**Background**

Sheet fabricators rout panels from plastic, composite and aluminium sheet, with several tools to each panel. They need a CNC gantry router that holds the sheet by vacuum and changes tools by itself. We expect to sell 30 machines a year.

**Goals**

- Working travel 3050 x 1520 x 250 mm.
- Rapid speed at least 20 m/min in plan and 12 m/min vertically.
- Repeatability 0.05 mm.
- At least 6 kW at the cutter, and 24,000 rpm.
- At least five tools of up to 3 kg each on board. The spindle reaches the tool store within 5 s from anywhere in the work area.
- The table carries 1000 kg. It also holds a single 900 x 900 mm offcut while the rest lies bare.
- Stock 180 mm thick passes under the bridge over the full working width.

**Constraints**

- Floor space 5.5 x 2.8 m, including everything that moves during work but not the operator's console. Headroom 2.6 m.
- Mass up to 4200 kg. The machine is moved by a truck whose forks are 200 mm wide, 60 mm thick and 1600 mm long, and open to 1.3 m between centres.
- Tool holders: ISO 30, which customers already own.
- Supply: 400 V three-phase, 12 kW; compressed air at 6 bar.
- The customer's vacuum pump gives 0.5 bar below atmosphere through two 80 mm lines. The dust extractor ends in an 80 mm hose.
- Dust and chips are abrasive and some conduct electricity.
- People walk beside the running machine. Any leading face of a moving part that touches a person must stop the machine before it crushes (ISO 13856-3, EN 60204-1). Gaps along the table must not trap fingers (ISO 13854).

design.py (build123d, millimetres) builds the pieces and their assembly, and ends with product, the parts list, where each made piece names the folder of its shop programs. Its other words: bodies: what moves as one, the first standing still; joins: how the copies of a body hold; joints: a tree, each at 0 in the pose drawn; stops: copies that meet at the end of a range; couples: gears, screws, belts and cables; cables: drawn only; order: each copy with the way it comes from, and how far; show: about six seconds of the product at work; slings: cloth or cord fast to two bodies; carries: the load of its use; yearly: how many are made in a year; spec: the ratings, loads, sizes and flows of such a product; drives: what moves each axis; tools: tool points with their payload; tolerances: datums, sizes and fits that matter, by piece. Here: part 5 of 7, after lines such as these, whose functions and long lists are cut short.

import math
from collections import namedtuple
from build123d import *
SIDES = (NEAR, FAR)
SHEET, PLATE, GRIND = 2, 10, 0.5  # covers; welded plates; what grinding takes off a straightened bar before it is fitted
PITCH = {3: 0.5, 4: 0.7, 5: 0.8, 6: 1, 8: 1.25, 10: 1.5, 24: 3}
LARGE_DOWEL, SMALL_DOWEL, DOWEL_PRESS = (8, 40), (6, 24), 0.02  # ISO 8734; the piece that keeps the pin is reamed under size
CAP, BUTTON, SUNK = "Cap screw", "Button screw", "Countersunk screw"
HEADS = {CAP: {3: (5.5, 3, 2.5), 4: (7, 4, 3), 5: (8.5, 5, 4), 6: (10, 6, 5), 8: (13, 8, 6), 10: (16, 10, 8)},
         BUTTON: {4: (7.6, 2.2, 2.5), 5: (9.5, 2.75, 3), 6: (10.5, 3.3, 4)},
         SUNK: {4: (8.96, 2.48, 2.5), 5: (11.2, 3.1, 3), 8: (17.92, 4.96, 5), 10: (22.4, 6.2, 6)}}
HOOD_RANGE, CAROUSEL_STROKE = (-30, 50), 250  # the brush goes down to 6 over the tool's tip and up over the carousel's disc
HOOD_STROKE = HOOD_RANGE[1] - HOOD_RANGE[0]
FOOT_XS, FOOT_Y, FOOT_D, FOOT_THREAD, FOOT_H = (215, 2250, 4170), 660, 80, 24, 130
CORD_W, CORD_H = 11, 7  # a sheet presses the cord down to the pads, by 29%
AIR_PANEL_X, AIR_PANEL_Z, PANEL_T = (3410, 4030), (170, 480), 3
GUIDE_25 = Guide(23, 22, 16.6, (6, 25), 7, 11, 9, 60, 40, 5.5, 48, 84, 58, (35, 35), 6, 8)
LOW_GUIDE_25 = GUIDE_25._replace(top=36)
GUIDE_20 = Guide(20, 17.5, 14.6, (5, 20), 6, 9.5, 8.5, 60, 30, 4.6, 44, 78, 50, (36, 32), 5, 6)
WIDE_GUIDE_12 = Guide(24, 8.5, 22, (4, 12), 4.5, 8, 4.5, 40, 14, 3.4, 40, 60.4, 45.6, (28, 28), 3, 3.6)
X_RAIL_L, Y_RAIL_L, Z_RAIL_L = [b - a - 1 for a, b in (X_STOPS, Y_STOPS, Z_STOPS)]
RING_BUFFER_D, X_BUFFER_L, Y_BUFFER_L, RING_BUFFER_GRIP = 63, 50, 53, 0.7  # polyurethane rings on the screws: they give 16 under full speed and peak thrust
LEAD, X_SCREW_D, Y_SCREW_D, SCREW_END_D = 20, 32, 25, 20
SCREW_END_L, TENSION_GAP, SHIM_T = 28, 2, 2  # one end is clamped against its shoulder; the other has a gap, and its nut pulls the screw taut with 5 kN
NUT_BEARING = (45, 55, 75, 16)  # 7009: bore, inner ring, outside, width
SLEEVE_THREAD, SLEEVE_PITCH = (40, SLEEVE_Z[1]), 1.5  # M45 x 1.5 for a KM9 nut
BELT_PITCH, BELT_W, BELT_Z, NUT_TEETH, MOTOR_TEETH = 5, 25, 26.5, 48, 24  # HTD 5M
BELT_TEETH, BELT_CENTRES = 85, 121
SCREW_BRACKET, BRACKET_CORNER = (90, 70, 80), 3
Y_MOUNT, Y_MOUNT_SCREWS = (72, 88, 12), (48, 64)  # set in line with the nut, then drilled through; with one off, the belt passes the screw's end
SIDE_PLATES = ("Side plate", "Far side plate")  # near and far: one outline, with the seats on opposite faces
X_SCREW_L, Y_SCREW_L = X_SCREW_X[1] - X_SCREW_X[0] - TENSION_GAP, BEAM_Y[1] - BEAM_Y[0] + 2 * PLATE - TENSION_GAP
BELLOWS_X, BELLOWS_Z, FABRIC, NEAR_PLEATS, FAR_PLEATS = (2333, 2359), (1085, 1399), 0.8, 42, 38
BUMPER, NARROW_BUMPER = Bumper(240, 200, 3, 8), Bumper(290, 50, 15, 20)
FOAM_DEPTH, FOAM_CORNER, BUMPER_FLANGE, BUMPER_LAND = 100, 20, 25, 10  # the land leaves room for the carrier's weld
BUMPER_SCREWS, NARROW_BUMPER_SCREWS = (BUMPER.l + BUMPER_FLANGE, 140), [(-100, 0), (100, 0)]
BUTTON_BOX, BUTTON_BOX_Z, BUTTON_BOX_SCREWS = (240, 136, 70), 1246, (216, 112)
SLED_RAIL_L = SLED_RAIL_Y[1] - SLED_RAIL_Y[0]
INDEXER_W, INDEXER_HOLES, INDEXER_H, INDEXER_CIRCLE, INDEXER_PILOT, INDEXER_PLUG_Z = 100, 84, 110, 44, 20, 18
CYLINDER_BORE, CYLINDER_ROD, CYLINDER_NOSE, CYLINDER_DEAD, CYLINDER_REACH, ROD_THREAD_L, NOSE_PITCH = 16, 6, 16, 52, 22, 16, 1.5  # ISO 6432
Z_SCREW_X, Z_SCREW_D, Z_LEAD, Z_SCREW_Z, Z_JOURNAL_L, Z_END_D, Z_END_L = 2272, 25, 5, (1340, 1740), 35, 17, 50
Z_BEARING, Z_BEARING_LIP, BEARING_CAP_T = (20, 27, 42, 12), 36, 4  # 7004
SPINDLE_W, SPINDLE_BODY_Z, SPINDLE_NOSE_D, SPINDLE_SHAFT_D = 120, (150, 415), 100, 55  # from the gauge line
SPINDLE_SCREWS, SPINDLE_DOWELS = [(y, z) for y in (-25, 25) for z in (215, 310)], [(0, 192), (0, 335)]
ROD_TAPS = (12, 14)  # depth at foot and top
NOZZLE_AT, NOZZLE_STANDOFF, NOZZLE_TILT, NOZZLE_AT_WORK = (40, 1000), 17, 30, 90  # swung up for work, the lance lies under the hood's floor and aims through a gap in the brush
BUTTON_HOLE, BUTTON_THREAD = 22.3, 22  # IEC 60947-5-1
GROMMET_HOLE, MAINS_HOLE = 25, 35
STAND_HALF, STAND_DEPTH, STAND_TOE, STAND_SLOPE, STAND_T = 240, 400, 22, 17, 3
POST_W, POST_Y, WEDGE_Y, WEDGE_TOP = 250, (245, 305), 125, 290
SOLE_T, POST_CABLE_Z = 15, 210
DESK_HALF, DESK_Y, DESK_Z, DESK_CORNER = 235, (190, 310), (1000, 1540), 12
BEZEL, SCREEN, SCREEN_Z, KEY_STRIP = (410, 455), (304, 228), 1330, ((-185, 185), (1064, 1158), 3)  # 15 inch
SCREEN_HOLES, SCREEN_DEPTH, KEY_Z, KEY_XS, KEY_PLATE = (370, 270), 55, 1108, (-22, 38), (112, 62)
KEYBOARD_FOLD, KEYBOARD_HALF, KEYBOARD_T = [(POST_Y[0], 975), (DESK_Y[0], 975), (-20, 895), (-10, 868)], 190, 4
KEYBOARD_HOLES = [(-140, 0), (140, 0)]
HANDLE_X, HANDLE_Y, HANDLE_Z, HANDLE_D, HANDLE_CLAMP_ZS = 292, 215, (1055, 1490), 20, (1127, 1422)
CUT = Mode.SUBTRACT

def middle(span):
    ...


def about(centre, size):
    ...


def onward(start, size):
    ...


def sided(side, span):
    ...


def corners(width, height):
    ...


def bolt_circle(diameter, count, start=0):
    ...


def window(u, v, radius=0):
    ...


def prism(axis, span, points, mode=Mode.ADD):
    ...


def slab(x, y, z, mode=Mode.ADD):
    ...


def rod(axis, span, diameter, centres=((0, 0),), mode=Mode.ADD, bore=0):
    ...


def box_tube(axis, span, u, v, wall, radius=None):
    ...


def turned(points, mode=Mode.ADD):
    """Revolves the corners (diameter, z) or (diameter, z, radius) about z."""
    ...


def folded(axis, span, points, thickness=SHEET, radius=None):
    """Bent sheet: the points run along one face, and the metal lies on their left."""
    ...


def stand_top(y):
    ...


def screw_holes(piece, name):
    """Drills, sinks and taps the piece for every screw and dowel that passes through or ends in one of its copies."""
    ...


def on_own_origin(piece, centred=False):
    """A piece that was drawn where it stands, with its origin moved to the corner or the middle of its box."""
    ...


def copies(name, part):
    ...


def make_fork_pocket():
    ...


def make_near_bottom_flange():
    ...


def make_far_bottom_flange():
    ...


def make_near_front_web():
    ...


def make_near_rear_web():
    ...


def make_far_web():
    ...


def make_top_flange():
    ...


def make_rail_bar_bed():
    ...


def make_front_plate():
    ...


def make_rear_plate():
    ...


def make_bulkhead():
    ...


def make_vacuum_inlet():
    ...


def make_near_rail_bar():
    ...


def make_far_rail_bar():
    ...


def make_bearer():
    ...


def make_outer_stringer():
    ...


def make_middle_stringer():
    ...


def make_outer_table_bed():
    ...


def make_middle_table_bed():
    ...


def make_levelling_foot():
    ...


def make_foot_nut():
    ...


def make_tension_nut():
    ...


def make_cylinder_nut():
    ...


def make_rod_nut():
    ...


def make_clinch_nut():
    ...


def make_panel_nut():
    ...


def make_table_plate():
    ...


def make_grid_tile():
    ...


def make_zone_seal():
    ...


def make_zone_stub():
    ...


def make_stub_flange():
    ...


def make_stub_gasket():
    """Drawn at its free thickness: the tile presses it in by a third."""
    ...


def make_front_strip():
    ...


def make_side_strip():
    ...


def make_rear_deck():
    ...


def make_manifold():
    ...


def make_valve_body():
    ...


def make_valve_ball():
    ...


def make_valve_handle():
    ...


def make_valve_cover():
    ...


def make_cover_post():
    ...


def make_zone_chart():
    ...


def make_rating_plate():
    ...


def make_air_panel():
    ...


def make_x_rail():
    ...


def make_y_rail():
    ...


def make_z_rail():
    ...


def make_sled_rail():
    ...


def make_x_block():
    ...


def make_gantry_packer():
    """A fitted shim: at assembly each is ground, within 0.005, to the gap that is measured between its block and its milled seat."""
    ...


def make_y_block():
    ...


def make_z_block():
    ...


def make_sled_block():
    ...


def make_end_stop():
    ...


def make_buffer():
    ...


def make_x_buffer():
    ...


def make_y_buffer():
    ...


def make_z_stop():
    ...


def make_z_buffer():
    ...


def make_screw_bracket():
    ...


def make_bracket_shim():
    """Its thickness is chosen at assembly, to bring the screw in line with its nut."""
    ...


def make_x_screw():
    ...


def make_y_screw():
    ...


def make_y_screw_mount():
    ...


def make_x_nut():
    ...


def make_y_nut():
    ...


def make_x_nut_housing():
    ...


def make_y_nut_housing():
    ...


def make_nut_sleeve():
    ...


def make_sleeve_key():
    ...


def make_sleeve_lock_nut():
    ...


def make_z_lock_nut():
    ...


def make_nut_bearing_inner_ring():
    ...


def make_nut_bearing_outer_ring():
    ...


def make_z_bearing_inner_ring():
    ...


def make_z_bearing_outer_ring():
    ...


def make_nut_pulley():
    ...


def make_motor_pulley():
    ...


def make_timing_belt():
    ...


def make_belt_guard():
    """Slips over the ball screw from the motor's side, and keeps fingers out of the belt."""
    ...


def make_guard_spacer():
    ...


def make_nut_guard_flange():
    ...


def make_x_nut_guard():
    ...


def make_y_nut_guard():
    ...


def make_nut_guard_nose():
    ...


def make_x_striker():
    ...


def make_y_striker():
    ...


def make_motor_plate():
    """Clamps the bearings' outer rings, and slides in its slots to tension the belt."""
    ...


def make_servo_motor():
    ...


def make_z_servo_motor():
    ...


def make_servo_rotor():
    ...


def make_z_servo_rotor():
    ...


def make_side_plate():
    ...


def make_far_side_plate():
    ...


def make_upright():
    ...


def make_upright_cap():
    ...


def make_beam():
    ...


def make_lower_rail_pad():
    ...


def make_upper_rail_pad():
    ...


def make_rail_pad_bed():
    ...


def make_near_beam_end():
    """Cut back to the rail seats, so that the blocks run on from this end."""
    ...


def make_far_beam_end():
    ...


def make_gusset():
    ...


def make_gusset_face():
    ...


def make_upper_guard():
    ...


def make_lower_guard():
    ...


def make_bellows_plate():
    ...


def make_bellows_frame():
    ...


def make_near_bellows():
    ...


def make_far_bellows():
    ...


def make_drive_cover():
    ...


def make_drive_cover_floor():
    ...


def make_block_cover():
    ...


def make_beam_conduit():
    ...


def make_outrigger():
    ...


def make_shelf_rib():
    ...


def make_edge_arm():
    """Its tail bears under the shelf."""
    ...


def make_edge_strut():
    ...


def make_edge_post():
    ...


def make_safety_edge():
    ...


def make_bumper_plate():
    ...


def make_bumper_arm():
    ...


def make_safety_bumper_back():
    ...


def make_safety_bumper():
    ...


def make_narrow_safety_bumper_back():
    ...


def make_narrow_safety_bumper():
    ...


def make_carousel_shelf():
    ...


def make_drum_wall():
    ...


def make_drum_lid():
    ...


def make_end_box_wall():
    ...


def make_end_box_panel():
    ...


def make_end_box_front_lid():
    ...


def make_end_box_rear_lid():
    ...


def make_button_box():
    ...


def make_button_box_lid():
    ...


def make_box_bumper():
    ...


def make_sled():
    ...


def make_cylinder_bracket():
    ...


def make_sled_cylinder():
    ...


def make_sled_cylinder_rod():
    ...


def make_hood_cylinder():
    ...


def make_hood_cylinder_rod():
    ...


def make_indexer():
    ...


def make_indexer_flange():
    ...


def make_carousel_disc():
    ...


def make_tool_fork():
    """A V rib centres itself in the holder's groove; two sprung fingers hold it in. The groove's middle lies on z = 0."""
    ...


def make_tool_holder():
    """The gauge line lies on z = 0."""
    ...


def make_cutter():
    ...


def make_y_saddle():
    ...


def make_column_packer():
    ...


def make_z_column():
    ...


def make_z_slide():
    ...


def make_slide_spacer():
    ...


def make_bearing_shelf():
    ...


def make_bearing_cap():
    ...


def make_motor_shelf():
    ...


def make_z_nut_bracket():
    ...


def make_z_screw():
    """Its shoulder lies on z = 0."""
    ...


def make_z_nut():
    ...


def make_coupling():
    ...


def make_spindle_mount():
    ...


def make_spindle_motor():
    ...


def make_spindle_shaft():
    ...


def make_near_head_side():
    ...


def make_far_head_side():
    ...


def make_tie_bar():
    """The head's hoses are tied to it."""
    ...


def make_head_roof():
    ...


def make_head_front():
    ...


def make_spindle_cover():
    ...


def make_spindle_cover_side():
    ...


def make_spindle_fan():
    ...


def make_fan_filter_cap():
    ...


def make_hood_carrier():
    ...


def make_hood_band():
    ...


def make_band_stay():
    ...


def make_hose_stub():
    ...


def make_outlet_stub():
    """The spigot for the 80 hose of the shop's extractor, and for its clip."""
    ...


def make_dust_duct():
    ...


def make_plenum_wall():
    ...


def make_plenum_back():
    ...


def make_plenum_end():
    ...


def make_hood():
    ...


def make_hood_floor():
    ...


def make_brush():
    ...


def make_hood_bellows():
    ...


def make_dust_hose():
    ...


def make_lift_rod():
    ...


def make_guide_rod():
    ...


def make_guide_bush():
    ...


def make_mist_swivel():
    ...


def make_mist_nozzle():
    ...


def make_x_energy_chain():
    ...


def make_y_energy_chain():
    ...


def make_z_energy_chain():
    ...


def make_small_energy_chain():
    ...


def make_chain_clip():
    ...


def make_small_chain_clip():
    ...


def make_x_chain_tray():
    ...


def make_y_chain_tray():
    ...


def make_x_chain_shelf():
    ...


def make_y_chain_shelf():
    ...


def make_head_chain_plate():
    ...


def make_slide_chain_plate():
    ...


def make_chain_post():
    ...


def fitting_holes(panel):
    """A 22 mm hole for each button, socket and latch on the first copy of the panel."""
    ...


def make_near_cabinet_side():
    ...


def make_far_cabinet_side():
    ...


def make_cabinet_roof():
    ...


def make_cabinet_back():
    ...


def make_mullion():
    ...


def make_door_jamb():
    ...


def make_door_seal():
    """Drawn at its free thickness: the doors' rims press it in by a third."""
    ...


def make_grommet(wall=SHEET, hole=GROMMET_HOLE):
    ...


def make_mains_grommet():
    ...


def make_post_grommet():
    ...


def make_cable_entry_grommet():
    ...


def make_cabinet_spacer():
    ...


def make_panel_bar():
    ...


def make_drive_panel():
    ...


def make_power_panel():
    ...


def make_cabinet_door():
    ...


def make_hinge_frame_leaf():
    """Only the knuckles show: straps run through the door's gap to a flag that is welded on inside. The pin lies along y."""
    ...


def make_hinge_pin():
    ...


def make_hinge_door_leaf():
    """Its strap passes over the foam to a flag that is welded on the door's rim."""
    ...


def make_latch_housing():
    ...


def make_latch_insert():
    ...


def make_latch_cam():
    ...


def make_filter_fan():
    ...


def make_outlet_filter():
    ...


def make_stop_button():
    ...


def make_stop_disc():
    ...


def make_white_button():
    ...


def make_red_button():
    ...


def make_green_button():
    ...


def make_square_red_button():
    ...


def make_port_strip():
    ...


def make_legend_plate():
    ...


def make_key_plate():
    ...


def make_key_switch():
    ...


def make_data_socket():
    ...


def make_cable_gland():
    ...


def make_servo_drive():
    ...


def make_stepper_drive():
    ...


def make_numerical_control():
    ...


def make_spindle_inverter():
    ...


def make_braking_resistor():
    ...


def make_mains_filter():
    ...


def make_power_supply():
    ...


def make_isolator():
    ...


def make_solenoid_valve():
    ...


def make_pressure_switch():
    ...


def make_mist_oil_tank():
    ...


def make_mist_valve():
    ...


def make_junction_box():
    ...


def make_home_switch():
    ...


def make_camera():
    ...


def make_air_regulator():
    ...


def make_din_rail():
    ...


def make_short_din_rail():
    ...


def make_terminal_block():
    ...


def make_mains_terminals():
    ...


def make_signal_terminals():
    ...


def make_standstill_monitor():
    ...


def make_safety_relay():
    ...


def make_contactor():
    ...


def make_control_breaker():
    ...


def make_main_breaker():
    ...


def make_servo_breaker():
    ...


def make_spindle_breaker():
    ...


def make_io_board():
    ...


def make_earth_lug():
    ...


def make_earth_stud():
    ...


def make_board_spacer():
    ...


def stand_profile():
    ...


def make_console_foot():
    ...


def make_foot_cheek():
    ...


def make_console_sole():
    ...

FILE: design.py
def make_console_post():
    with BuildPart() as post:
        box_tube("Z", (0, DESK_Z[0]), about(0, POST_W), POST_Y, STAND_T)
        prism("X", about(0, POST_W), stand_profile(), CUT)
        rod("Y", onward(POST_Y[1], -STAND_T), GROMMET_HOLE, [(0, POST_CABLE_Z)], CUT)
    return post.part


def wedge_edge():
    return [(WEDGE_Y, stand_top(WEDGE_Y)), (POST_Y[0], WEDGE_TOP)]


def make_wedge_cheek():
    with BuildPart() as cheek:
        prism("X", about(0, STAND_T), [*wedge_edge(), (POST_Y[0], stand_top(POST_Y[0]))])
    return on_own_origin(cheek)


def make_wedge_face():
    with BuildPart() as plate:
        folded("X", about(0, POST_W - 10), wedge_edge(), STAND_T)
    return on_own_origin(plate)


def console_shell(side, name):
    fold = [(0, DESK_Z[0]), (side * DESK_HALF, DESK_Z[0]), (side * DESK_HALF, DESK_Z[1]), (0, DESK_Z[1])]
    with BuildPart() as shell:
        folded("Y", DESK_Y, fold[::side], SHEET, DESK_CORNER - SHEET)
        rod("Z", onward(DESK_Z[0], SHEET), 40, [(0, middle(POST_Y))], CUT)
        rod("Z", onward(DESK_Z[0], SHEET), 16, [(0, DESK_Y[0] + 25)], CUT)  # for the keyboard's lead
        screw_holes(shell, name)
    return on_own_origin(shell)


def make_left_console_shell():
    return console_shell(-1, "Left console shell")


def make_right_console_shell():
    return console_shell(1, "Right console shell")


def screen_window(margin):
    return window(about(0, SCREEN[0] + 2 * margin), about(SCREEN_Z, SCREEN[1] + 2 * margin), 2)


def make_console_front():
    thickness = onward(DESK_Y[0], -SHEET)
    with BuildPart() as panel:
        prism("Y", thickness, window((-DESK_HALF, DESK_HALF), DESK_Z, DESK_CORNER))
        prism("Y", thickness, screen_window(2), CUT)
        fitting_holes("Console front")
        screw_holes(panel, "Console front")
    return on_own_origin(panel)


def make_console_bezel():
    thickness = onward(DESK_Y[0] - SHEET, -PANEL_T)
    with BuildPart() as bezel:
        prism("Y", thickness, window(about(0, BEZEL[0]), about(middle(DESK_Z), BEZEL[1]), 4))
        prism("Y", thickness, screen_window(2), CUT)
        prism("Y", thickness, window(*KEY_STRIP), CUT)
        screw_holes(bezel, "Console bezel")
    return on_own_origin(bezel)


def make_console_back():
    with BuildPart() as panel:
        prism("Y", onward(DESK_Y[1], SHEET), window((-DESK_HALF, DESK_HALF), DESK_Z, DESK_CORNER))
        screw_holes(panel, "Console back")
    return on_own_origin(panel)


def make_back_strip():
    with BuildPart() as flat:
        slab(about(0, 20), onward(DESK_Y[1], -6), about(middle(DESK_Z), 460))
        screw_holes(flat, "Back strip")
    return on_own_origin(flat)


def make_touch_screen():
    with BuildPart() as screen:
        prism("Z", (-SCREEN_DEPTH, 0), window(about(0, SCREEN_HOLES[0] + 20), about(0, SCREEN_HOLES[1] + 20), 6))
        slab(about(0, SCREEN[0]), about(0, SCREEN[1]), (0, SHEET))
        rod("Z", (-8, 0), 5, corners(*SCREEN_HOLES), CUT)
    return screen.part


def make_keyboard_shelf():
    with BuildPart() as shelf:
        folded("X", (-KEYBOARD_HALF, KEYBOARD_HALF), KEYBOARD_FOLD, KEYBOARD_T, 5)
        screw_holes(shelf, "Keyboard shelf")
    return on_own_origin(shelf)


def make_shelf_hanger():
    with BuildPart() as flat:
        slab(about(0, 50), onward(DESK_Y[0] + 6, 6), (KEYBOARD_FOLD[0][1], DESK_Z[0]))
    return on_own_origin(flat)


def make_keyboard():
    with BuildPart() as keyboard:
        prism("Z", (0, 12), window(about(0, 340), about(0, 160), 10))
        with Locations((0, 0, 13)):
            with GridLocations(22, 22, 14, 5):
                Box(18, 18, 2)
        rod("Z", (0, 9), 5, KEYBOARD_HOLES, CUT)
    return keyboard.part


def make_handle_clamp():
    height = about(0, 45)
    with BuildPart() as block:
        slab(onward(DESK_HALF, 75), about(HANDLE_Y, 35), height)
        rod("Z", height, HANDLE_D + 0.25, [(HANDLE_X, HANDLE_Y)], CUT)
        screw_holes(block, "Handle clamp")
    return on_own_origin(block)


def make_console_handle():
    with BuildPart() as bar:
        rod("Z", HANDLE_Z, HANDLE_D, [(HANDLE_X, HANDLE_Y)])
    return on_own_origin(bar)


def make_screw(kind, d, length):
    head, height, key = HEADS[kind][d]
    crown = {CAP: [(d, 0), (head, 0), (head, 0.9 * height), (0.9 * head, height)],
             BUTTON: [(d, 0), (head, 0), (head, 0.15 * height), (0.8 * head, 0.62 * height), (0.45 * head, height)],
             SUNK: [(d, -height), (head, 0)]}[kind]
    top = crown[-1][1]
    with BuildPart() as screw:
        turned([(0, -length), (d - 1, -length), (d, 0.5 - length), *crown, (0, top)])
        prism("Z", onward(top, -0.55 * height), bolt_circle(key / math.cos(math.radians(30)), 6), CUT)
    return screw.part


def make_dowel_pin(d, length):
    lead, upward = d / 5, (Align.CENTER, Align.CENTER, Align.MIN)
    with BuildPart() as pin:
        with Locations((0, 0, lead)):
            Cylinder(d / 2, length - lead, align=upward)
        fillet(pin.edges().sort_by(Axis.Z)[-1], 0.08 * d)  # the end that is struck
        Cone(d / 2 - lead * math.tan(math.radians(15)), d / 2, lead, align=upward)
    return pin.part


if __name__ == "__main__":
    assembly = Compound(children=[
        *copies("Fork pocket", make_fork_pocket()),  # Fork pocket
        make_near_bottom_flange(),  # Near bottom flange-1
        make_far_bottom_flange(),  # Far bottom flange-1
        make_near_front_web(),  # Near front web-1
        make_near_rear_web(),  # Near rear web-1
        make_far_web(),  # Far web-1
        *copies("Top flange", make_top_flange()),  # Top flange
        *copies("Rail bar bed", make_rail_bar_bed()),  # Rail bar bed
        make_front_plate(),  # Front plate-1
        make_rear_plate(),  # Rear plate-1
        *copies("Bulkhead", make_bulkhead()),  # Bulkhead
        *copies("Vacuum inlet", make_vacuum_inlet()),  # Vacuum inlet
        make_near_rail_bar(),  # Near rail bar-1
        make_far_rail_bar(),  # Far rail bar-1
        *copies("Bearer", make_bearer()),  # Bearer
        *copies("Outer stringer", make_outer_stringer()),  # Outer stringer
        make_middle_stringer(),  # Middle stringer-1
        *copies("Outer table bed", make_outer_table_bed()),  # Outer table bed
        make_middle_table_bed(),  # Middle table bed-1
        *copies("Levelling foot", make_levelling_foot()),  # Levelling foot
        *copies("Foot nut", make_foot_nut()),  # Foot nut
        *copies("Tension nut", make_tension_nut()),  # Tension nut
        *copies("Cylinder nut", make_cylinder_nut()),  # Cylinder nut
        *copies("Rod nut", make_rod_nut()),  # Rod nut
        *copies("Clinch nut", make_clinch_nut()),  # Clinch nut
        *copies("Panel nut", make_panel_nut()),  # Panel nut
        *copies("Table plate", make_table_plate()),  # Table plate
        *copies("Grid tile", make_grid_tile()),  # Grid tile
        *copies("Zone seal", make_zone_seal()),  # Zone seal
        *copies("Zone stub", make_zone_stub()),  # Zone stub
        *copies("Stub flange", make_stub_flange()),  # Stub flange
        *copies("Stub gasket", make_stub_gasket()),  # Stub gasket
        make_front_strip(),  # Front strip-1
        *copies("Side strip", make_side_strip()),  # Side strip
        make_rear_deck(),  # Rear deck-1
        *copies("Manifold", make_manifold()),  # Manifold
        *copies("Valve body", make_valve_body()),  # Valve body
        *copies("Valve ball", make_valve_ball()),  # Valve ball
        *copies("Valve handle", make_valve_handle()),  # Valve handle
        *copies("Valve cover", make_valve_cover()),  # Valve cover
        *copies("Cover post", make_cover_post()),  # Cover post
        make_zone_chart(),  # Zone chart-1
        make_rating_plate(),  # Rating plate-1
        make_air_panel(),  # Air panel-1
        *copies("X rail", make_x_rail()),  # X rail
        *copies("Y rail", make_y_rail()),  # Y rail
        *copies("Z rail", make_z_rail()),  # Z rail
        *copies("Sled rail", make_sled_rail()),  # Sled rail
        *copies("X block", make_x_block()),  # X block
        *copies("Gantry packer", make_gantry_packer()),  # Gantry packer
        *copies("Y block", make_y_block()),  # Y block
        *copies("Z block", make_z_block()),  # Z block
        *copies("Sled block", make_sled_block()),  # Sled block
        *copies("End stop", make_end_stop()),  # End stop
        *copies("Buffer", make_buffer()),  # Buffer
        *copies("X buffer", make_x_buffer()),  # X buffer
        *copies("Y buffer", make_y_buffer()),  # Y buffer
        *copies("Z stop", make_z_stop()),  # Z stop

        *copies("Z buffer", make_z_buffer()),  # Z buffer
        *copies("Screw bracket", make_screw_bracket()),  # Screw bracket
        *copies("Bracket shim", make_bracket_shim()),  # Bracket shim
        *copies("X screw", make_x_screw()),  # X screw
        *copies("Y screw", make_y_screw()),  # Y screw
        *copies("Y screw mount", make_y_screw_mount()),  # Y screw mount
        *copies("X nut", make_x_nut()),  # X nut
        *copies("Y nut", make_y_nut()),  # Y nut
        *copies("X nut housing", make_x_nut_housing()),  # X nut housing
        *copies("Y nut housing", make_y_nut_housing()),  # Y nut housing
        *copies("Nut sleeve", make_nut_sleeve()),  # Nut sleeve
        *copies("Sleeve key", make_sleeve_key()),  # Sleeve key
        *copies("Sleeve lock nut", make_sleeve_lock_nut()),  # Sleeve lock nut
        *copies("Z lock nut", make_z_lock_nut()),  # Z lock nut
        *copies("Nut bearing inner ring", make_nut_bearing_inner_ring()),  # Nut bearing inner ring
        *copies("Nut bearing outer ring", make_nut_bearing_outer_ring()),  # Nut bearing outer ring
        *copies("Z bearing inner ring", make_z_bearing_inner_ring()),  # Z bearing inner ring
        *copies("Z bearing outer ring", make_z_bearing_outer_ring()),  # Z bearing outer ring
        *copies("Nut pulley", make_nut_pulley()),  # Nut pulley
        *copies("Motor pulley", make_motor_pulley()),  # Motor pulley
        *copies("Timing belt", make_timing_belt()),  # Timing belt
        *copies("Belt guard", make_belt_guard()),  # Belt guard
        *copies("Guard spacer", make_guard_spacer()),  # Guard spacer
        *copies("Nut guard flange", make_nut_guard_flange()),  # Nut guard flange
        *copies("X nut guard", make_x_nut_guard()),  # X nut guard
        *copies("Y nut guard", make_y_nut_guard()),  # Y nut guard
        *copies("Nut guard nose", make_nut_guard_nose()),  # Nut guard nose
        *copies("X striker", make_x_striker()),  # X striker
        *copies("Y striker", make_y_striker()),  # Y striker
        *copies("Motor plate", make_motor_plate()),  # Motor plate
        *copies("Servo motor", make_servo_motor()),  # Servo motor
        *copies("Z servo motor", make_z_servo_motor()),  # Z servo motor
        *copies("Servo rotor", make_servo_rotor()),  # Servo rotor
        *copies("Z servo rotor", make_z_servo_rotor()),  # Z servo rotor
        make_side_plate(),  # Side plate-1
        make_far_side_plate(),  # Far side plate-1
        *copies("Upright", make_upright()),  # Upright
        *copies("Upright cap", make_upright_cap()),  # Upright cap
        make_beam(),  # Beam-1
        make_lower_rail_pad(),  # Lower rail pad-1
        make_upper_rail_pad(),  # Upper rail pad-1
        *copies("Rail pad bed", make_rail_pad_bed()),  # Rail pad bed
        make_near_beam_end(),  # Near beam end-1
        make_far_beam_end(),  # Far beam end-1
        *copies("Gusset", make_gusset()),  # Gusset
        *copies("Gusset face", make_gusset_face()),  # Gusset face
        make_upper_guard(),  # Upper guard-1
        make_lower_guard(),  # Lower guard-1
        make_bellows_plate(),  # Bellows plate-1
        make_bellows_frame(),  # Bellows frame-1
        make_near_bellows(),  # Near bellows-1
        make_far_bellows(),  # Far bellows-1
        *copies("Drive cover", make_drive_cover()),  # Drive cover
        *copies("Drive cover floor", make_drive_cover_floor()),  # Drive cover floor
        make_block_cover(),  # Block cover-1
        make_beam_conduit(),  # Beam conduit-1
        make_outrigger(),  # Outrigger-1
        make_shelf_rib(),  # Shelf rib-1
        make_edge_arm(),  # Edge arm-1
        *copies("Edge strut", make_edge_strut()),  # Edge strut
        make_edge_post(),  # Edge post-1
        *copies("Safety edge", make_safety_edge()),  # Safety edge
        *copies("Bumper plate", make_bumper_plate()),  # Bumper plate
        *copies("Bumper arm", make_bumper_arm()),  # Bumper arm
        *copies("Safety bumper back", make_safety_bumper_back()),  # Safety bumper back
        *copies("Safety bumper", make_safety_bumper()),  # Safety bumper
        *copies("Narrow safety bumper back", make_narrow_safety_bumper_back()),  # Narrow safety bumper back
        *copies("Narrow safety bumper", make_narrow_safety_bumper()),  # Narrow safety bumper
        make_carousel_shelf(),  # Carousel shelf-1
        make_drum_wall(),  # Drum wall-1
        make_drum_lid(),  # Drum lid-1
        make_end_box_wall(),  # End box wall-1
        make_end_box_panel(),  # End box panel-1
        make_end_box_front_lid(),  # End box front lid-1
        make_end_box_rear_lid(),  # End box rear lid-1
        *copies("Button box", make_button_box()),  # Button box
        *copies("Button box lid", make_button_box_lid()),  # Button box lid
        *copies("Box bumper", make_box_bumper()),  # Box bumper
        *copies("Sled", make_sled()),  # Sled
        *copies("Cylinder bracket", make_cylinder_bracket()),  # Cylinder bracket
        *copies("Sled cylinder", make_sled_cylinder()),  # Sled cylinder
        *copies("Sled cylinder rod", make_sled_cylinder_rod()),  # Sled cylinder rod
        *copies("Hood cylinder", make_hood_cylinder()),  # Hood cylinder
        *copies("Hood cylinder rod", make_hood_cylinder_rod()),  # Hood cylinder rod
        *copies("Indexer", make_indexer()),  # Indexer
        *copies("Indexer flange", make_indexer_flange()),  # Indexer flange
        *copies("Carousel disc", make_carousel_disc()),  # Carousel disc
        *copies("Tool fork", make_tool_fork()),  # Tool fork
        *copies("Tool holder", make_tool_holder()),  # Tool holder
        *copies("Cutter", make_cutter()),  # Cutter
        make_y_saddle(),  # Y saddle-1
        make_column_packer(),  # Column packer-1
        make_z_column(),  # Z column-1
        make_z_slide(),  # Z slide-1
        *copies("Slide spacer", make_slide_spacer()),  # Slide spacer
        *copies("Bearing shelf", make_bearing_shelf()),  # Bearing shelf
        *copies("Bearing cap", make_bearing_cap()),  # Bearing cap
        *copies("Motor shelf", make_motor_shelf()),  # Motor shelf
        *copies("Z nut bracket", make_z_nut_bracket()),  # Z nut bracket
        *copies("Z screw", make_z_screw()),  # Z screw
        *copies("Z nut", make_z_nut()),  # Z nut
        *copies("Coupling", make_coupling()),  # Coupling
        make_spindle_mount(),  # Spindle mount-1
        *copies("Spindle motor", make_spindle_motor()),  # Spindle motor
        *copies("Spindle shaft", make_spindle_shaft()),  # Spindle shaft
        make_near_head_side(),  # Near head side-1
        make_far_head_side(),  # Far head side-1
        make_tie_bar(),  # Tie bar-1
        make_head_roof(),  # Head roof-1
        make_head_front(),  # Head front-1
        make_spindle_cover(),  # Spindle cover-1
        make_spindle_cover_side(),  # Spindle cover side-1
        *copies("Spindle fan", make_spindle_fan()),  # Spindle fan
        *copies("Fan filter cap", make_fan_filter_cap()),  # Fan filter cap
        make_hood_carrier(),  # Hood carrier-1
        make_hood_band(),  # Hood band-1
        *copies("Band stay", make_band_stay()),  # Band stay
        *copies("Hose stub", make_hose_stub()),  # Hose stub
        *copies("Outlet stub", make_outlet_stub()),  # Outlet stub
        make_dust_duct(),  # Dust duct-1
        make_plenum_wall(),  # Plenum wall-1
        make_plenum_back(),  # Plenum back-1
        *copies("Plenum end", make_plenum_end()),  # Plenum end
        make_hood(),  # Hood-1
        make_hood_floor(),  # Hood floor-1
        *copies("Brush", make_brush()),  # Brush
        *copies("Hood bellows", make_hood_bellows()),  # Hood bellows
        *copies("Dust hose", make_dust_hose()),  # Dust hose
        *copies("Lift rod", make_lift_rod()),  # Lift rod
        *copies("Guide rod", make_guide_rod()),  # Guide rod
        *copies("Guide bush", make_guide_bush()),  # Guide bush
        *copies("Mist swivel", make_mist_swivel()),  # Mist swivel
        *copies("Mist nozzle", make_mist_nozzle()),  # Mist nozzle
        make_x_energy_chain(),  # X energy chain-1
        make_y_energy_chain(),  # Y energy chain-1
        make_z_energy_chain(),  # Z energy chain-1
        make_small_energy_chain(),  # Small energy chain-1
        *copies("Chain clip", make_chain_clip()),  # Chain clip
        *copies("Small chain clip", make_small_chain_clip()),  # Small chain clip
        make_x_chain_tray(),  # X chain tray-1
        make_y_chain_tray(),  # Y chain tray-1
        make_x_chain_shelf(),  # X chain shelf-1
        make_y_chain_shelf(),  # Y chain shelf-1
        make_head_chain_plate(),  # Head chain plate-1
        make_slide_chain_plate(),  # Slide chain plate-1
        make_chain_post(),  # Chain post-1
        make_near_cabinet_side(),  # Near cabinet side-1
        make_far_cabinet_side(),  # Far cabinet side-1
        make_cabinet_roof(),  # Cabinet roof-1
        make_cabinet_back(),  # Cabinet back-1
        *copies("Mullion", make_mullion()),  # Mullion
        *copies("Door jamb", make_door_jamb()),  # Door jamb
        *copies("Door seal", make_door_seal()),  # Door seal
        *copies("Grommet", make_grommet()),  # Grommet
        *copies("Mains grommet", make_mains_grommet()),  # Mains grommet
        *copies("Post grommet", make_post_grommet()),  # Post grommet
        make_cable_entry_grommet(),  # Cable entry grommet-1
        *copies("Cabinet spacer", make_cabinet_spacer()),  # Cabinet spacer
        *copies("Panel bar", make_panel_bar()),  # Panel bar
        make_drive_panel(),  # Drive panel-1
        make_power_panel(),  # Power panel-1
        *copies("Cabinet door", make_cabinet_door()),  # Cabinet door
        *copies("Hinge frame leaf", make_hinge_frame_leaf()),  # Hinge frame leaf
        *copies("Hinge pin", make_hinge_pin()),  # Hinge pin
        *copies("Hinge door leaf", make_hinge_door_leaf()),  # Hinge door leaf
        *copies("Latch housing", make_latch_housing()),  # Latch housing
        *copies("Latch insert", make_latch_insert()),  # Latch insert
        *copies("Latch cam", make_latch_cam()),  # Latch cam
        *copies("Filter fan", make_filter_fan()),  # Filter fan
        *copies("Outlet filter", make_outlet_filter()),  # Outlet filter
        *copies("Stop button", make_stop_button()),  # Stop button
        *copies("Stop disc", make_stop_disc()),  # Stop disc
        *copies("White button", make_white_button()),  # White button
        *copies("Red button", make_red_button()),  # Red button
        *copies("Green button", make_green_button()),  # Green button
        *copies("Square red button", make_square_red_button()),  # Square red button
        *copies("Port strip", make_port_strip()),  # Port strip
        *copies("Legend plate", make_legend_plate()),  # Legend plate
        *copies("Key plate", make_key_plate()),  # Key plate
        *copies("Key switch", make_key_switch()),  # Key switch
        *copies("Data socket", make_data_socket()),  # Data socket
        *copies("Cable gland", make_cable_gland()),  # Cable gland
        *copies("Servo drive", make_servo_drive()),  # Servo drive
        *copies("Stepper drive", make_stepper_drive()),  # Stepper drive
        *copies("Numerical control", make_numerical_control()),  # Numerical control
        *copies("Spindle inverter", make_spindle_inverter()),  # Spindle inverter
        *copies("Braking resistor", make_braking_resistor()),  # Braking resistor
        *copies("Mains filter", make_mains_filter()),  # Mains filter
        *copies("Power supply", make_power_supply()),  # Power supply
        *copies("Isolator", make_isolator()),  # Isolator
        *copies("Solenoid valve", make_solenoid_valve()),  # Solenoid valve
        *copies("Pressure switch", make_pressure_switch()),  # Pressure switch
        *copies("Mist oil tank", make_mist_oil_tank()),  # Mist oil tank
        *copies("Mist valve", make_mist_valve()),  # Mist valve
        *copies("Junction box", make_junction_box()),  # Junction box
        *copies("Home switch", make_home_switch()),  # Home switch
        *copies("Camera", make_camera()),  # Camera
        *copies("Air regulator", make_air_regulator()),  # Air regulator
        *copies("DIN rail", make_din_rail()),  # DIN rail
        *copies("Short DIN rail", make_short_din_rail()),  # Short DIN rail
        *copies("Terminal block", make_terminal_block()),  # Terminal block
        *copies("Mains terminals", make_mains_terminals()),  # Mains terminals
        *copies("Signal terminals", make_signal_terminals()),  # Signal terminals
        *copies("Standstill monitor", make_standstill_monitor()),  # Standstill monitor
        *copies("Safety relay", make_safety_relay()),  # Safety relay
        *copies("Contactor", make_contactor()),  # Contactor
        *copies("Control breaker", make_control_breaker()),  # Control breaker
        *copies("Main breaker", make_main_breaker()),  # Main breaker
        *copies("Servo breaker", make_servo_breaker()),  # Servo breaker
        *copies("Spindle breaker", make_spindle_breaker()),  # Spindle breaker
        *copies("IO board", make_io_board()),  # IO board
        *copies("Earth lug", make_earth_lug()),  # Earth lug
        *copies("Earth stud", make_earth_stud()),  # Earth stud
        *copies("Board spacer", make_board_spacer()),  # Board spacer
        *copies("Console foot", make_console_foot()),  # Console foot
        *copies("Foot cheek", make_foot_cheek()),  # Foot cheek
        *copies("Console sole", make_console_sole()),  # Console sole
        *copies("Console post", make_console_post()),  # Console post
        *copies("Wedge cheek", make_wedge_cheek()),  # Wedge cheek
        *copies("Wedge face", make_wedge_face()),  # Wedge face
        *copies("Left console shell", make_left_console_shell()),  # Left console shell
        *copies("Right console shell", make_right_console_shell()),  # Right console shell
        *copies("Console front", make_console_front()),  # Console front
        *copies("Console bezel", make_console_bezel()),  # Console bezel
        *copies("Console back", make_console_back()),  # Console back
        *copies("Back strip", make_back_strip()),  # Back strip
        *copies("Touch screen", make_touch_screen()),  # Touch screen
        *copies("Keyboard shelf", make_keyboard_shelf()),  # Keyboard shelf
        *copies("Shelf hanger", make_shelf_hanger()),  # Shelf hanger
        *copies("Keyboard", make_keyboard()),  # Keyboard
        *copies("Handle clamp", make_handle_clamp()),  # Handle clamp
        *copies("Console handle", make_console_handle()),  # Console handle
        *copies("Button screw M4x8", make_screw(BUTTON, 4, 8)),  # Button screw M4x8
        *copies("Button screw M4x8, thread lock", make_screw(BUTTON, 4, 8)),  # Button screw M4x8, thread lock
        *copies("Button screw M4x10", make_screw(BUTTON, 4, 10)),  # Button screw M4x10
        *copies("Button screw M4x12", make_screw(BUTTON, 4, 12)),  # Button screw M4x12
        *copies("Button screw M4x16, thread lock", make_screw(BUTTON, 4, 16)),  # Button screw M4x16, thread lock
        *copies("Button screw M5x10", make_screw(BUTTON, 5, 10)),  # Button screw M5x10
        *copies("Button screw M5x10, thread lock", make_screw(BUTTON, 5, 10)),  # Button screw M5x10, thread lock
        *copies("Button screw M6x20", make_screw(BUTTON, 6, 20)),  # Button screw M6x20
        *copies("Button screw M6x20, thread lock", make_screw(BUTTON, 6, 20)),  # Button screw M6x20, thread lock
        *copies("Cap screw M3x16", make_screw(CAP, 3, 16)),  # Cap screw M3x16
        *copies("Cap screw M3x18, thread lock", make_screw(CAP, 3, 18)),  # Cap screw M3x18, thread lock
        *copies("Cap screw M4x12, thread lock", make_screw(CAP, 4, 12)),  # Cap screw M4x12, thread lock
        *copies("Cap screw M4x30, thread lock", make_screw(CAP, 4, 30)),  # Cap screw M4x30, thread lock
        *copies("Cap screw M5x12, thread lock", make_screw(CAP, 5, 12)),  # Cap screw M5x12, thread lock
        *copies("Cap screw M5x16, thread lock", make_screw(CAP, 5, 16)),  # Cap screw M5x16, thread lock
        *copies("Cap screw M5x20, thread lock", make_screw(CAP, 5, 20)),  # Cap screw M5x20, thread lock
        *copies("Cap screw M5x50, thread lock", make_screw(CAP, 5, 50)),  # Cap screw M5x50, thread lock
        *copies("Cap screw M5x60, thread lock", make_screw(CAP, 5, 60)),  # Cap screw M5x60, thread lock
        *copies("Cap screw M5x70, thread lock", make_screw(CAP, 5, 70)),  # Cap screw M5x70, thread lock
        *copies("Cap screw M6x12", make_screw(CAP, 6, 12)),  # Cap screw M6x12
        *copies("Cap screw M6x16", make_screw(CAP, 6, 16)),  # Cap screw M6x16
        *copies("Cap screw M6x16, thread lock", make_screw(CAP, 6, 16)),  # Cap screw M6x16, thread lock
        *copies("Cap screw M6x20, thread lock", make_screw(CAP, 6, 20)),  # Cap screw M6x20, thread lock
        *copies("Cap screw M6x25", make_screw(CAP, 6, 25)),  # Cap screw M6x25
        *copies("Cap screw M6x25, thread lock", make_screw(CAP, 6, 25)),  # Cap screw M6x25, thread lock
        *copies("Cap screw M6x30, thread lock", make_screw(CAP, 6, 30)),  # Cap screw M6x30, thread lock
        *copies("Cap screw M6x40, thread lock", make_screw(CAP, 6, 40)),  # Cap screw M6x40, thread lock
        *copies("Cap screw M6x45, thread lock", make_screw(CAP, 6, 45)),  # Cap screw M6x45, thread lock
        *copies("Cap screw M8x16", make_screw(CAP, 8, 16)),  # Cap screw M8x16
        *copies("Cap screw M8x20, thread lock", make_screw(CAP, 8, 20)),  # Cap screw M8x20, thread lock
        *copies("Cap screw M8x30, thread lock", make_screw(CAP, 8, 30)),  # Cap screw M8x30, thread lock
        *copies("Cap screw M8x35", make_screw(CAP, 8, 35)),  # Cap screw M8x35
        *copies("Cap screw M8x35, thread lock", make_screw(CAP, 8, 35)),  # Cap screw M8x35, thread lock
        *copies("Cap screw M8x55, thread lock", make_screw(CAP, 8, 55)),  # Cap screw M8x55, thread lock
        *copies("Cap screw M8x70, thread lock", make_screw(CAP, 8, 70)),  # Cap screw M8x70, thread lock
        *copies("Cap screw M8x90", make_screw(CAP, 8, 90)),  # Cap screw M8x90
        *copies("Cap screw M10x40, thread lock", make_screw(CAP, 10, 40)),  # Cap screw M10x40, thread lock
        *copies("Cap screw M10x65", make_screw(CAP, 10, 65)),  # Cap screw M10x65
        *copies("Countersunk screw M4x8, thread lock", make_screw(SUNK, 4, 8)),  # Countersunk screw M4x8, thread lock
        *copies("Countersunk screw M4x10", make_screw(SUNK, 4, 10)),  # Countersunk screw M4x10
        *copies("Countersunk screw M4x16", make_screw(SUNK, 4, 16)),  # Countersunk screw M4x16
        *copies("Countersunk screw M8x35, thread lock", make_screw(SUNK, 8, 35)),  # Countersunk screw M8x35, thread lock
        *copies("Countersunk screw M8x60, thread lock", make_screw(SUNK, 8, 60)),  # Countersunk screw M8x60, thread lock
        *copies("Countersunk screw M10x100", make_screw(SUNK, 10, 100)),  # Countersunk screw M10x100
        *copies("Dowel pin 6x24", make_dowel_pin(*SMALL_DOWEL)),  # Dowel pin 6x24
        *copies("Dowel pin 8x40", make_dowel_pin(*LARGE_DOWEL)),  # Dowel pin 8x40
    ])


# ---------------------------------------------------------------- pieces

GREY, BLUE, DARK, WHITE = "#c4c5cc paint", "#2a74d6 paint", "#353b42 paint", "#e6e8ec paint"
HEAD_GREY, BLACK = "#d8d9e0 paint", "#1b1c1e plastic"
STEEL, SHEET_STEEL, ALUMINIUM = "mild steel S235", "steel DC01", "aluminium 6061-T6"


def made(material, finish, *names, **more):
    return {name: {"folder": name.lower().replace(" ", "_"), "material": material, "finish": finish, **more} for name in names}


def bought(what, material, finish, grams, **more):
    return {"bought": what, "material": material, "finish": finish, "grams": grams, **more}


def threads(male, d, span, centres=((0, 0),), pitch=None):
    return [{"male": male, "d": d, "pitch": pitch or PITCH[d], "from": [x, y, span[0]], "to": [x, y, span[1]]} for x, y in centres]


def rail_set(axis, guide, size, length, kg_a_metre, block_grams, rating):
    what = f"profile rail and carriage {size}, {guide.top} high, {length:.0f} long, {rating} kN"
    return {f"{axis} rail": bought(what, "bearing steel", "ground steel", round(kg_a_metre * length)),
            f"{axis} block": bought(what, "bearing steel", "ground steel", block_grams, threads=threads(False, guide.tap, onward(guide.top, -guide.deep), corners(*guide.holes)))}


def screw_set(axis, diameter, length, grip, kg_a_metre):
    """Made to order by the screw's maker; the Y nut has the X nut's body, so that both take the same sleeve."""
    what = f"ball screw and preloaded nut {diameter} x {LEAD}, thread {length} long, ends M20"
    ends = [thread for end in SIDES for thread in threads(True, SCREW_END_D, sided(end, onward(length / 2 + grip - 5, SCREW_END_L + 5)), pitch=2.5)]
    return {f"{axis} screw": bought(what, "bearing steel", "bright steel", round(kg_a_metre * length), threads=ends), f"{axis} nut": bought(what, "bearing steel", "blackened steel", 850)}


def fitting(what, finish, grams, material="PA6"):
    return bought(what, material, finish, grams, threads=threads(True, BUTTON_THREAD, (0, -12), pitch=1.5))


SERVO = "AC servo motor 750 W, 2.4 N m, peak 7.2 N m, 3000 rpm, flange 80, 17-bit absolute encoder"
BRAKE_SERVO = SERVO + ", holding brake 24 V 3.2 N m"
ELECTROSPINDLE = "electrospindle motor 7.5 kW, 6 N m, 28000 rpm, ISO 30, air drawbar, speed encoder, clamp sensors, thermistor, cooled by its own blower 24 V 24 W"
INDEXER = "rotary actuator: stepper motor 24 V 2.8 A with encoder and planetary gearbox 20:1, 10 N m, reference switch on the output"
BALL_VALVE, HINGE, LATCH = "PVC ball valve d50 with elbow outlet", "weld-on cabinet hinge 8 x 50", "quarter-turn cabinet latch 22 mm, square 8, cam 35"
SLED_CYLINDER, HOOD_CYLINDER = (f"round air cylinder 16 x {stroke}, magnetic piston, two position switches, 121 N at 6 bar{ends}"
                                for stroke, ends in ((CAROUSEL_STROKE, ", adjustable end cushions for 0.4 J, exhaust throttles"), (HOOD_STROKE, "")))
CYLINDER_THREAD, ROD_THREAD = threads(True, CYLINDER_NOSE, (0, 17), pitch=NOSE_PITCH), threads(True, CYLINDER_ROD, onward(CYLINDER_REACH, ROD_THREAD_L))
SPINDLE_FAN, MIST_NOZZLE = "fan 80 x 25, 24 V 3 W, with filter cap", "jointed mist nozzle with friction swivel, stud M6"
BUMPER_UNIT, NARROW_BUMPER_UNIT = (f"pressure-sensitive safety bumper {size.l} x {size.w} x {FOAM_DEPTH}, skinned foam on an aluminium back, two channels, trips within 15 mm, overtravel 45 mm"
                                   for size in (BUMPER, NARROW_BUMPER))
RESIN = "filled epoxy bedding resin for machine seats, cast in place"

PIECES = {
    **made(STEEL, GREY, "Fork pocket", "Near bottom flange", "Far bottom flange", "Near front web", "Near rear web", "Far web", "Top flange", "Front plate", "Rear plate", "Bulkhead",
           "Vacuum inlet", "Near rail bar", "Far rail bar", "Bearer", "Outer stringer", "Middle stringer", "Mullion", "Cabinet spacer", "Panel bar", "Door jamb"),
    **made(SHEET_STEEL, GREY, "Valve cover", "Air panel", "X chain tray", "Block cover", "Belt guard", "Near cabinet side", "Far cabinet side", "Cabinet roof", "Cabinet back", "Cabinet door", "Rear deck"),
    **made(ALUMINIUM, "aluminium", "Table plate", "Front strip", "Side strip", "X nut housing", "Y nut housing", "Sled", "Y saddle", "Column packer", "Z column", "Z slide", "Slide spacer",
           "Bearing shelf", "Motor shelf", "Z nut bracket", "Spindle mount", "Hood", "Hood floor", "Handle clamp", "Carousel disc", "Stub flange", "X striker", "Bellows frame", "Rating plate"),
    **made("phenolic laminate", "#5b6063 plastic", "Grid tile"),
    **made("PVC", "dark grey plastic", "Zone stub"),
    **made("ABS", "white plastic", "Zone chart", "Key plate"),
    **made(STEEL, "zinc steel", "End stop", "Screw bracket", "Bracket shim", "Motor plate", "Cylinder bracket", "Bearing cap", "X chain shelf", "Z stop", "Y striker", "Y screw mount", "Tie bar", "Cover post"),
    **made("steel C45", "blackened steel", "Nut sleeve", "Gantry packer"),
    **made("stainless steel 303", "stainless steel", "Lift rod"),
    **made(STEEL, BLUE, *SIDE_PLATES, "Upright", "Upright cap", "Beam", "Lower rail pad", "Upper rail pad", "Near beam end", "Far beam end", "Gusset", "Gusset face", "Bellows plate",
           "Beam conduit", "Edge arm", "Edge post", "Carousel shelf", "Outrigger", "Shelf rib", "Bumper plate", "Bumper arm"),
    **made(SHEET_STEEL, BLUE, "Upper guard", "Lower guard", "Drive cover", "Drive cover floor", "Drum wall", "Drum lid", "End box wall", "End box panel", "End box front lid",
           "End box rear lid", "Button box lid", "Y chain tray"),
    **made(SHEET_STEEL, HEAD_GREY, "Near head side", "Far head side", "Head roof", "Head front", "Spindle cover", "Spindle cover side", "Hood band", "Plenum wall", "Plenum back", "Plenum end"),
    **made(STEEL, HEAD_GREY, "Hood carrier", "Hose stub", "Outlet stub", "Band stay", "Dust duct", "Y chain shelf", "Head chain plate", "Slide chain plate", "Chain post"),
    **made("galvanised steel DX51D", "zinc steel", "Drive panel", "Power panel"),
    **made("FR4", "green", "IO board"),
    **made(STEEL, DARK, "Edge strut", "Console foot", "Foot cheek", "Console sole", "Wedge cheek", "Wedge face", "Nut guard flange", "X nut guard", "Y nut guard", "Nut guard nose"),
    **made(STEEL, WHITE, "Console post", "Back strip", "Keyboard shelf", "Shelf hanger"),
    **made(SHEET_STEEL, WHITE, "Left console shell", "Right console shell", "Console front", "Console back"),
    **made(ALUMINIUM, "#202225 paint", "Console bezel"),
    **made(ALUMINIUM, "#b8323e paint", "Console handle"),
    "Levelling foot": bought("machine levelling foot M24 x 90, base 80, 2000 kg", "steel", "blackened steel", 1050, threads=threads(True, FOOT_THREAD, (40, FOOT_H))),
    "Foot nut": {"bought": "ISO4032 M24"},
    "Tension nut": {"bought": "ISO7040 M20"},
    "Cylinder nut": {"bought": "ISO4035 M16x1.5"},
    "Rod nut": {"bought": "ISO4035 M6"},
    "Clinch nut": {"bought": "CLINCH M4"},
    "Panel nut": bought("hex lock nut M22x1.5, 26 across flats", "brass", "nickel", 4, threads=threads(False, BUTTON_THREAD, (0, 3), pitch=1.5)),
    "Zone seal": bought(f"EPDM foam sealing cord {CORD_W} x {CORD_H}", "foam", "#2c2e30 rubber", 60),
    "Stub gasket": bought("self-adhesive EPDM foam ring 85 x 70 x 3", "foam", "black rubber", 1),
    "Manifold": bought("PVC manifold 75 with four d50 sockets and side inlet", "PVC", "#3a3f45 plastic", 1300),
    "Valve body": bought(BALL_VALVE, "PVC", "#3a3f45 plastic", 520),
    "Valve ball": bought(BALL_VALVE, "PVC", "#3a3f45 plastic", 70),
    "Valve handle": bought("handle for PVC ball valve d50, square 11", "PP", "#38a8f0 plastic", 50),
    **rail_set("X", LOW_GUIDE_25, 25, X_RAIL_L, 3.2, 420, 26.5),
    **rail_set("Y", GUIDE_25, 25, Y_RAIL_L, 3.2, 510, 26.5),
    **rail_set("Z", GUIDE_20, 20, Z_RAIL_L, 2.2, 300, 17.8),
    **rail_set("Sled", WIDE_GUIDE_12, "12 wide", SLED_RAIL_L, 1.49, 103, 5.1),
    "Buffer": bought("rubber buffer 10 x 15, stud M4 x 10", "rubber", "black rubber", 3, threads=threads(True, 4, (0, -10))),
    "X buffer": bought(f"polyurethane ring buffer {RING_BUFFER_D} x {X_SCREW_D} x {X_BUFFER_L}, 80 Shore A", "TPU", "black rubber", 140),
    "Y buffer": bought(f"polyurethane ring buffer {RING_BUFFER_D} x {Y_SCREW_D} x {Y_BUFFER_L}, 80 Shore A", "TPU", "black rubber", 168),
    "Z buffer": bought("polyurethane buffer 30 x 30, 90 Shore A, stud M8 x 10", "TPU", "black rubber", 35, threads=threads(True, 8, (0, -10))),
    **{name: bought(RESIN, "epoxy resin", "#8b9096 plastic", grams) for name, grams in (("Rail bar bed", 1750), ("Rail pad bed", 540), ("Outer table bed", 1560), ("Middle table bed", 1560))},
    **{f"Dowel pin {d}x{length}": bought(f"hardened dowel pin {d} m6 x {length}, steel, ISO 8734", "hardened steel, 60 HRC", "ground steel", grams) for (d, length), grams in ((LARGE_DOWEL, 15.78), (SMALL_DOWEL, 5.33))},
    **screw_set("X", X_SCREW_D, X_SCREW_L, SCREW_BRACKET[0], 5.8),
    **screw_set("Y", Y_SCREW_D, Y_SCREW_L, Y_MOUNT[2], 3.5),
    "Z screw": bought("ball screw and nut 25 x 5, thread 400 long, 16.9 kN", "bearing steel", "bright steel", 1580, threads=threads(True, Z_BEARING[0], (22, Z_JOURNAL_L), pitch=1)),
    "Z nut": bought("ball screw and nut 25 x 5, thread 400 long, 16.9 kN", "bearing steel", "grey steel", 368),
    "Sleeve key": bought("parallel key DIN 6885 A 6 x 6 x 22", "steel C45", "bright steel", 6),
    "Sleeve lock nut": bought("self-locking bearing nut KM9, M45 x 1.5", "steel", "blackened steel", 120, threads=threads(False, NUT_BEARING[0], (0, 10), pitch=SLEEVE_PITCH)),
    "Z lock nut": bought("self-locking bearing nut KM4, M20 x 1", "steel", "blackened steel", 19, threads=threads(False, Z_BEARING[0], (0, 6), pitch=1)),
    **{f"Nut bearing {ring} ring": bought("sealed angular contact ball bearing 7009, 45 x 75 x 16", "bearing steel", "ground steel", grams) for ring, grams in (("inner", 90), ("outer", 160))},
    **{f"Z bearing {ring} ring": bought("sealed angular contact ball bearing 7004, 20 x 42 x 12", "bearing steel", "ground steel", grams) for ring, grams in (("inner", 22), ("outer", 46))},
    "Nut pulley": bought("timing pulley HTD 5M, 48 teeth, 25 mm belt, bore 45, keyway", "aluminium 6061", "aluminium", 240),
    "Motor pulley": bought("timing pulley HTD 5M, 24 teeth, 25 mm belt, bore 19, keyway and clamp bush", "steel", "blackened steel", 170),
    "Timing belt": bought(f"endless toothed belt HTD 5M, {BELT_W} wide, {BELT_TEETH} teeth", "rubber", "black rubber", 38),
    "Servo motor": bought(SERVO, "aluminium", "#2b2d31 paint", 2100),
    "Servo rotor": bought(SERVO, "steel", "bright steel", 750),
    "Z servo motor": bought(BRAKE_SERVO, "aluminium", "#7d8594 paint", 2900),
    "Z servo rotor": bought(BRAKE_SERVO, "steel", "bright steel", 750),
    "Coupling": bought("servo coupling 40 x 66 with clamp hubs, bores 17 and 19, 17 N m", "aluminium", "aluminium", 150),
    "Spindle motor": bought(ELECTROSPINDLE, "aluminium", "aluminium", 15600,
                            threads=[{"male": False, "d": 8, "pitch": PITCH[8], "from": [SPINDLE_W / 2, y, z], "to": [SPINDLE_W / 2 - 18, y, z]} for y, z in SPINDLE_SCREWS]),
    "Spindle shaft": bought(ELECTROSPINDLE, "steel", "ground steel", 6000),
    "Tool holder": bought("ISO 30 chuck with ER25 collet, clamp nut and pull stud", "steel", "blackened steel", 560),
    "Tool fork": bought("moulded tool clip for ISO 30 holders, with V rib", "acetal (POM)", "black plastic", 45),
    "Cutter": bought("carbide-tipped router cutter 10 x 65, two flutes", "steel", "bright steel", 36),
    "Indexer": bought(INDEXER, "aluminium", "#2b2d31 paint", 1700),
    "Indexer flange": bought(INDEXER, "steel", "bright steel", 700, threads=threads(False, 5, onward(INDEXER_H, -8), bolt_circle(INDEXER_CIRCLE, 4))),
    "Sled cylinder": bought(SLED_CYLINDER, "stainless steel 304", "aluminium", 140, threads=CYLINDER_THREAD),
    "Sled cylinder rod": bought(SLED_CYLINDER, "stainless steel", "chrome", 78, threads=ROD_THREAD),
    "Hood cylinder": bought(HOOD_CYLINDER, "stainless steel 304", "aluminium", 80, threads=CYLINDER_THREAD),
    "Hood cylinder rod": bought(HOOD_CYLINDER, "stainless steel", "chrome", 33, threads=ROD_THREAD),
    "Guide rod": bought("hardened and ground shaft 12 h6 x 200, one end tapped M6", "hardened shaft steel", "chrome", 175, threads=threads(False, 6, (0, ROD_TAPS[0]))),
    "Guide bush": bought("long linear ball bushing with square flange, 12 x 21 x 57, sealed (LMK12LUU)", "bearing steel", "ground steel", 100),
    "Brush": bought("strip brush bent to an open ring 120, nylon bristles 28", "PA6", BLACK, 60),
    "Hood bellows": bought("round bellows 180, coated fabric, with band clip", "fabric", BLACK, 60, flexible=True),
    "Dust hose": bought("polyurethane dust hose 80 with hose clip", "TPU", "#3a3d40 plastic", 60, flexible=True),
    "Mist swivel": bought(MIST_NOZZLE, "brass", "nickel", 45, threads=threads(True, 6, onward(NOZZLE_STANDOFF, 9))),
    "Mist nozzle": bought(MIST_NOZZLE, "brass", "nickel", 55),
    "Spindle fan": bought(SPINDLE_FAN, "PBT-GF30", "#3a3d40 plastic", 80),
    "Fan filter cap": bought(SPINDLE_FAN, "ABS", "#d8d9e0 plastic", 50),
    "Near bellows": bought(f"pleated way bellows 314 x 26, {NEAR_PLEATS} pleats, coated fabric, self-adhesive hook-and-loop end tapes", "fabric", "#0e0f0f plastic", 520, flexible=True),
    "Far bellows": bought(f"pleated way bellows 314 x 26, {FAR_PLEATS} pleats, coated fabric, self-adhesive hook-and-loop end tapes", "fabric", "#0e0f0f plastic", 470, flexible=True),
    "X energy chain": bought("closed energy chain 80 x 50, R190, 2.3 m", "PA6", "#2c3033 plastic", 2900, flexible=True),
    "Y energy chain": bought("closed energy chain 80 x 50, R150, 1.8 m", "PA6", "#2c3033 plastic", 2300, flexible=True),
    "Z energy chain": bought("closed energy chain 80 x 35, R180, 1.1 m", "PA6", "#484d52 plastic", 1100, flexible=True),
    "Small energy chain": bought("open energy chain 30 x 20, R100, 0.85 m", "PA6", "#59626e plastic", 250, flexible=True),

    "Chain clip": bought("end clip for energy chain 80", "PA6-GF30", BLACK, 25),
    "Small chain clip": bought("end clip for energy chain 30", "PA6-GF30", BLACK, 10),
    "Safety edge": bought("pressure-sensitive safety edge 30 x 20 x 570, self-adhesive, two channels", "rubber EPDM", "#26282a rubber", 300),
    "Safety bumper": bought(BUMPER_UNIT, "foam", "#26282a rubber", 350),
    "Safety bumper back": bought(BUMPER_UNIT, "aluminium", "#26282a paint", 470),
    "Narrow safety bumper": bought(NARROW_BUMPER_UNIT, "foam", "#26282a rubber", 120),
    "Narrow safety bumper back": bought(NARROW_BUMPER_UNIT, "aluminium", "#26282a paint", 590, threads=threads(False, 6, (0, NARROW_BUMPER.back), NARROW_BUMPER_SCREWS)),
    "Button box": bought("die-cast enclosure 240 x 136 x 68", "aluminium A380", BLUE, 850, threads=threads(False, 4, onward(-SHEET, -10), corners(*BUTTON_BOX_SCREWS))),
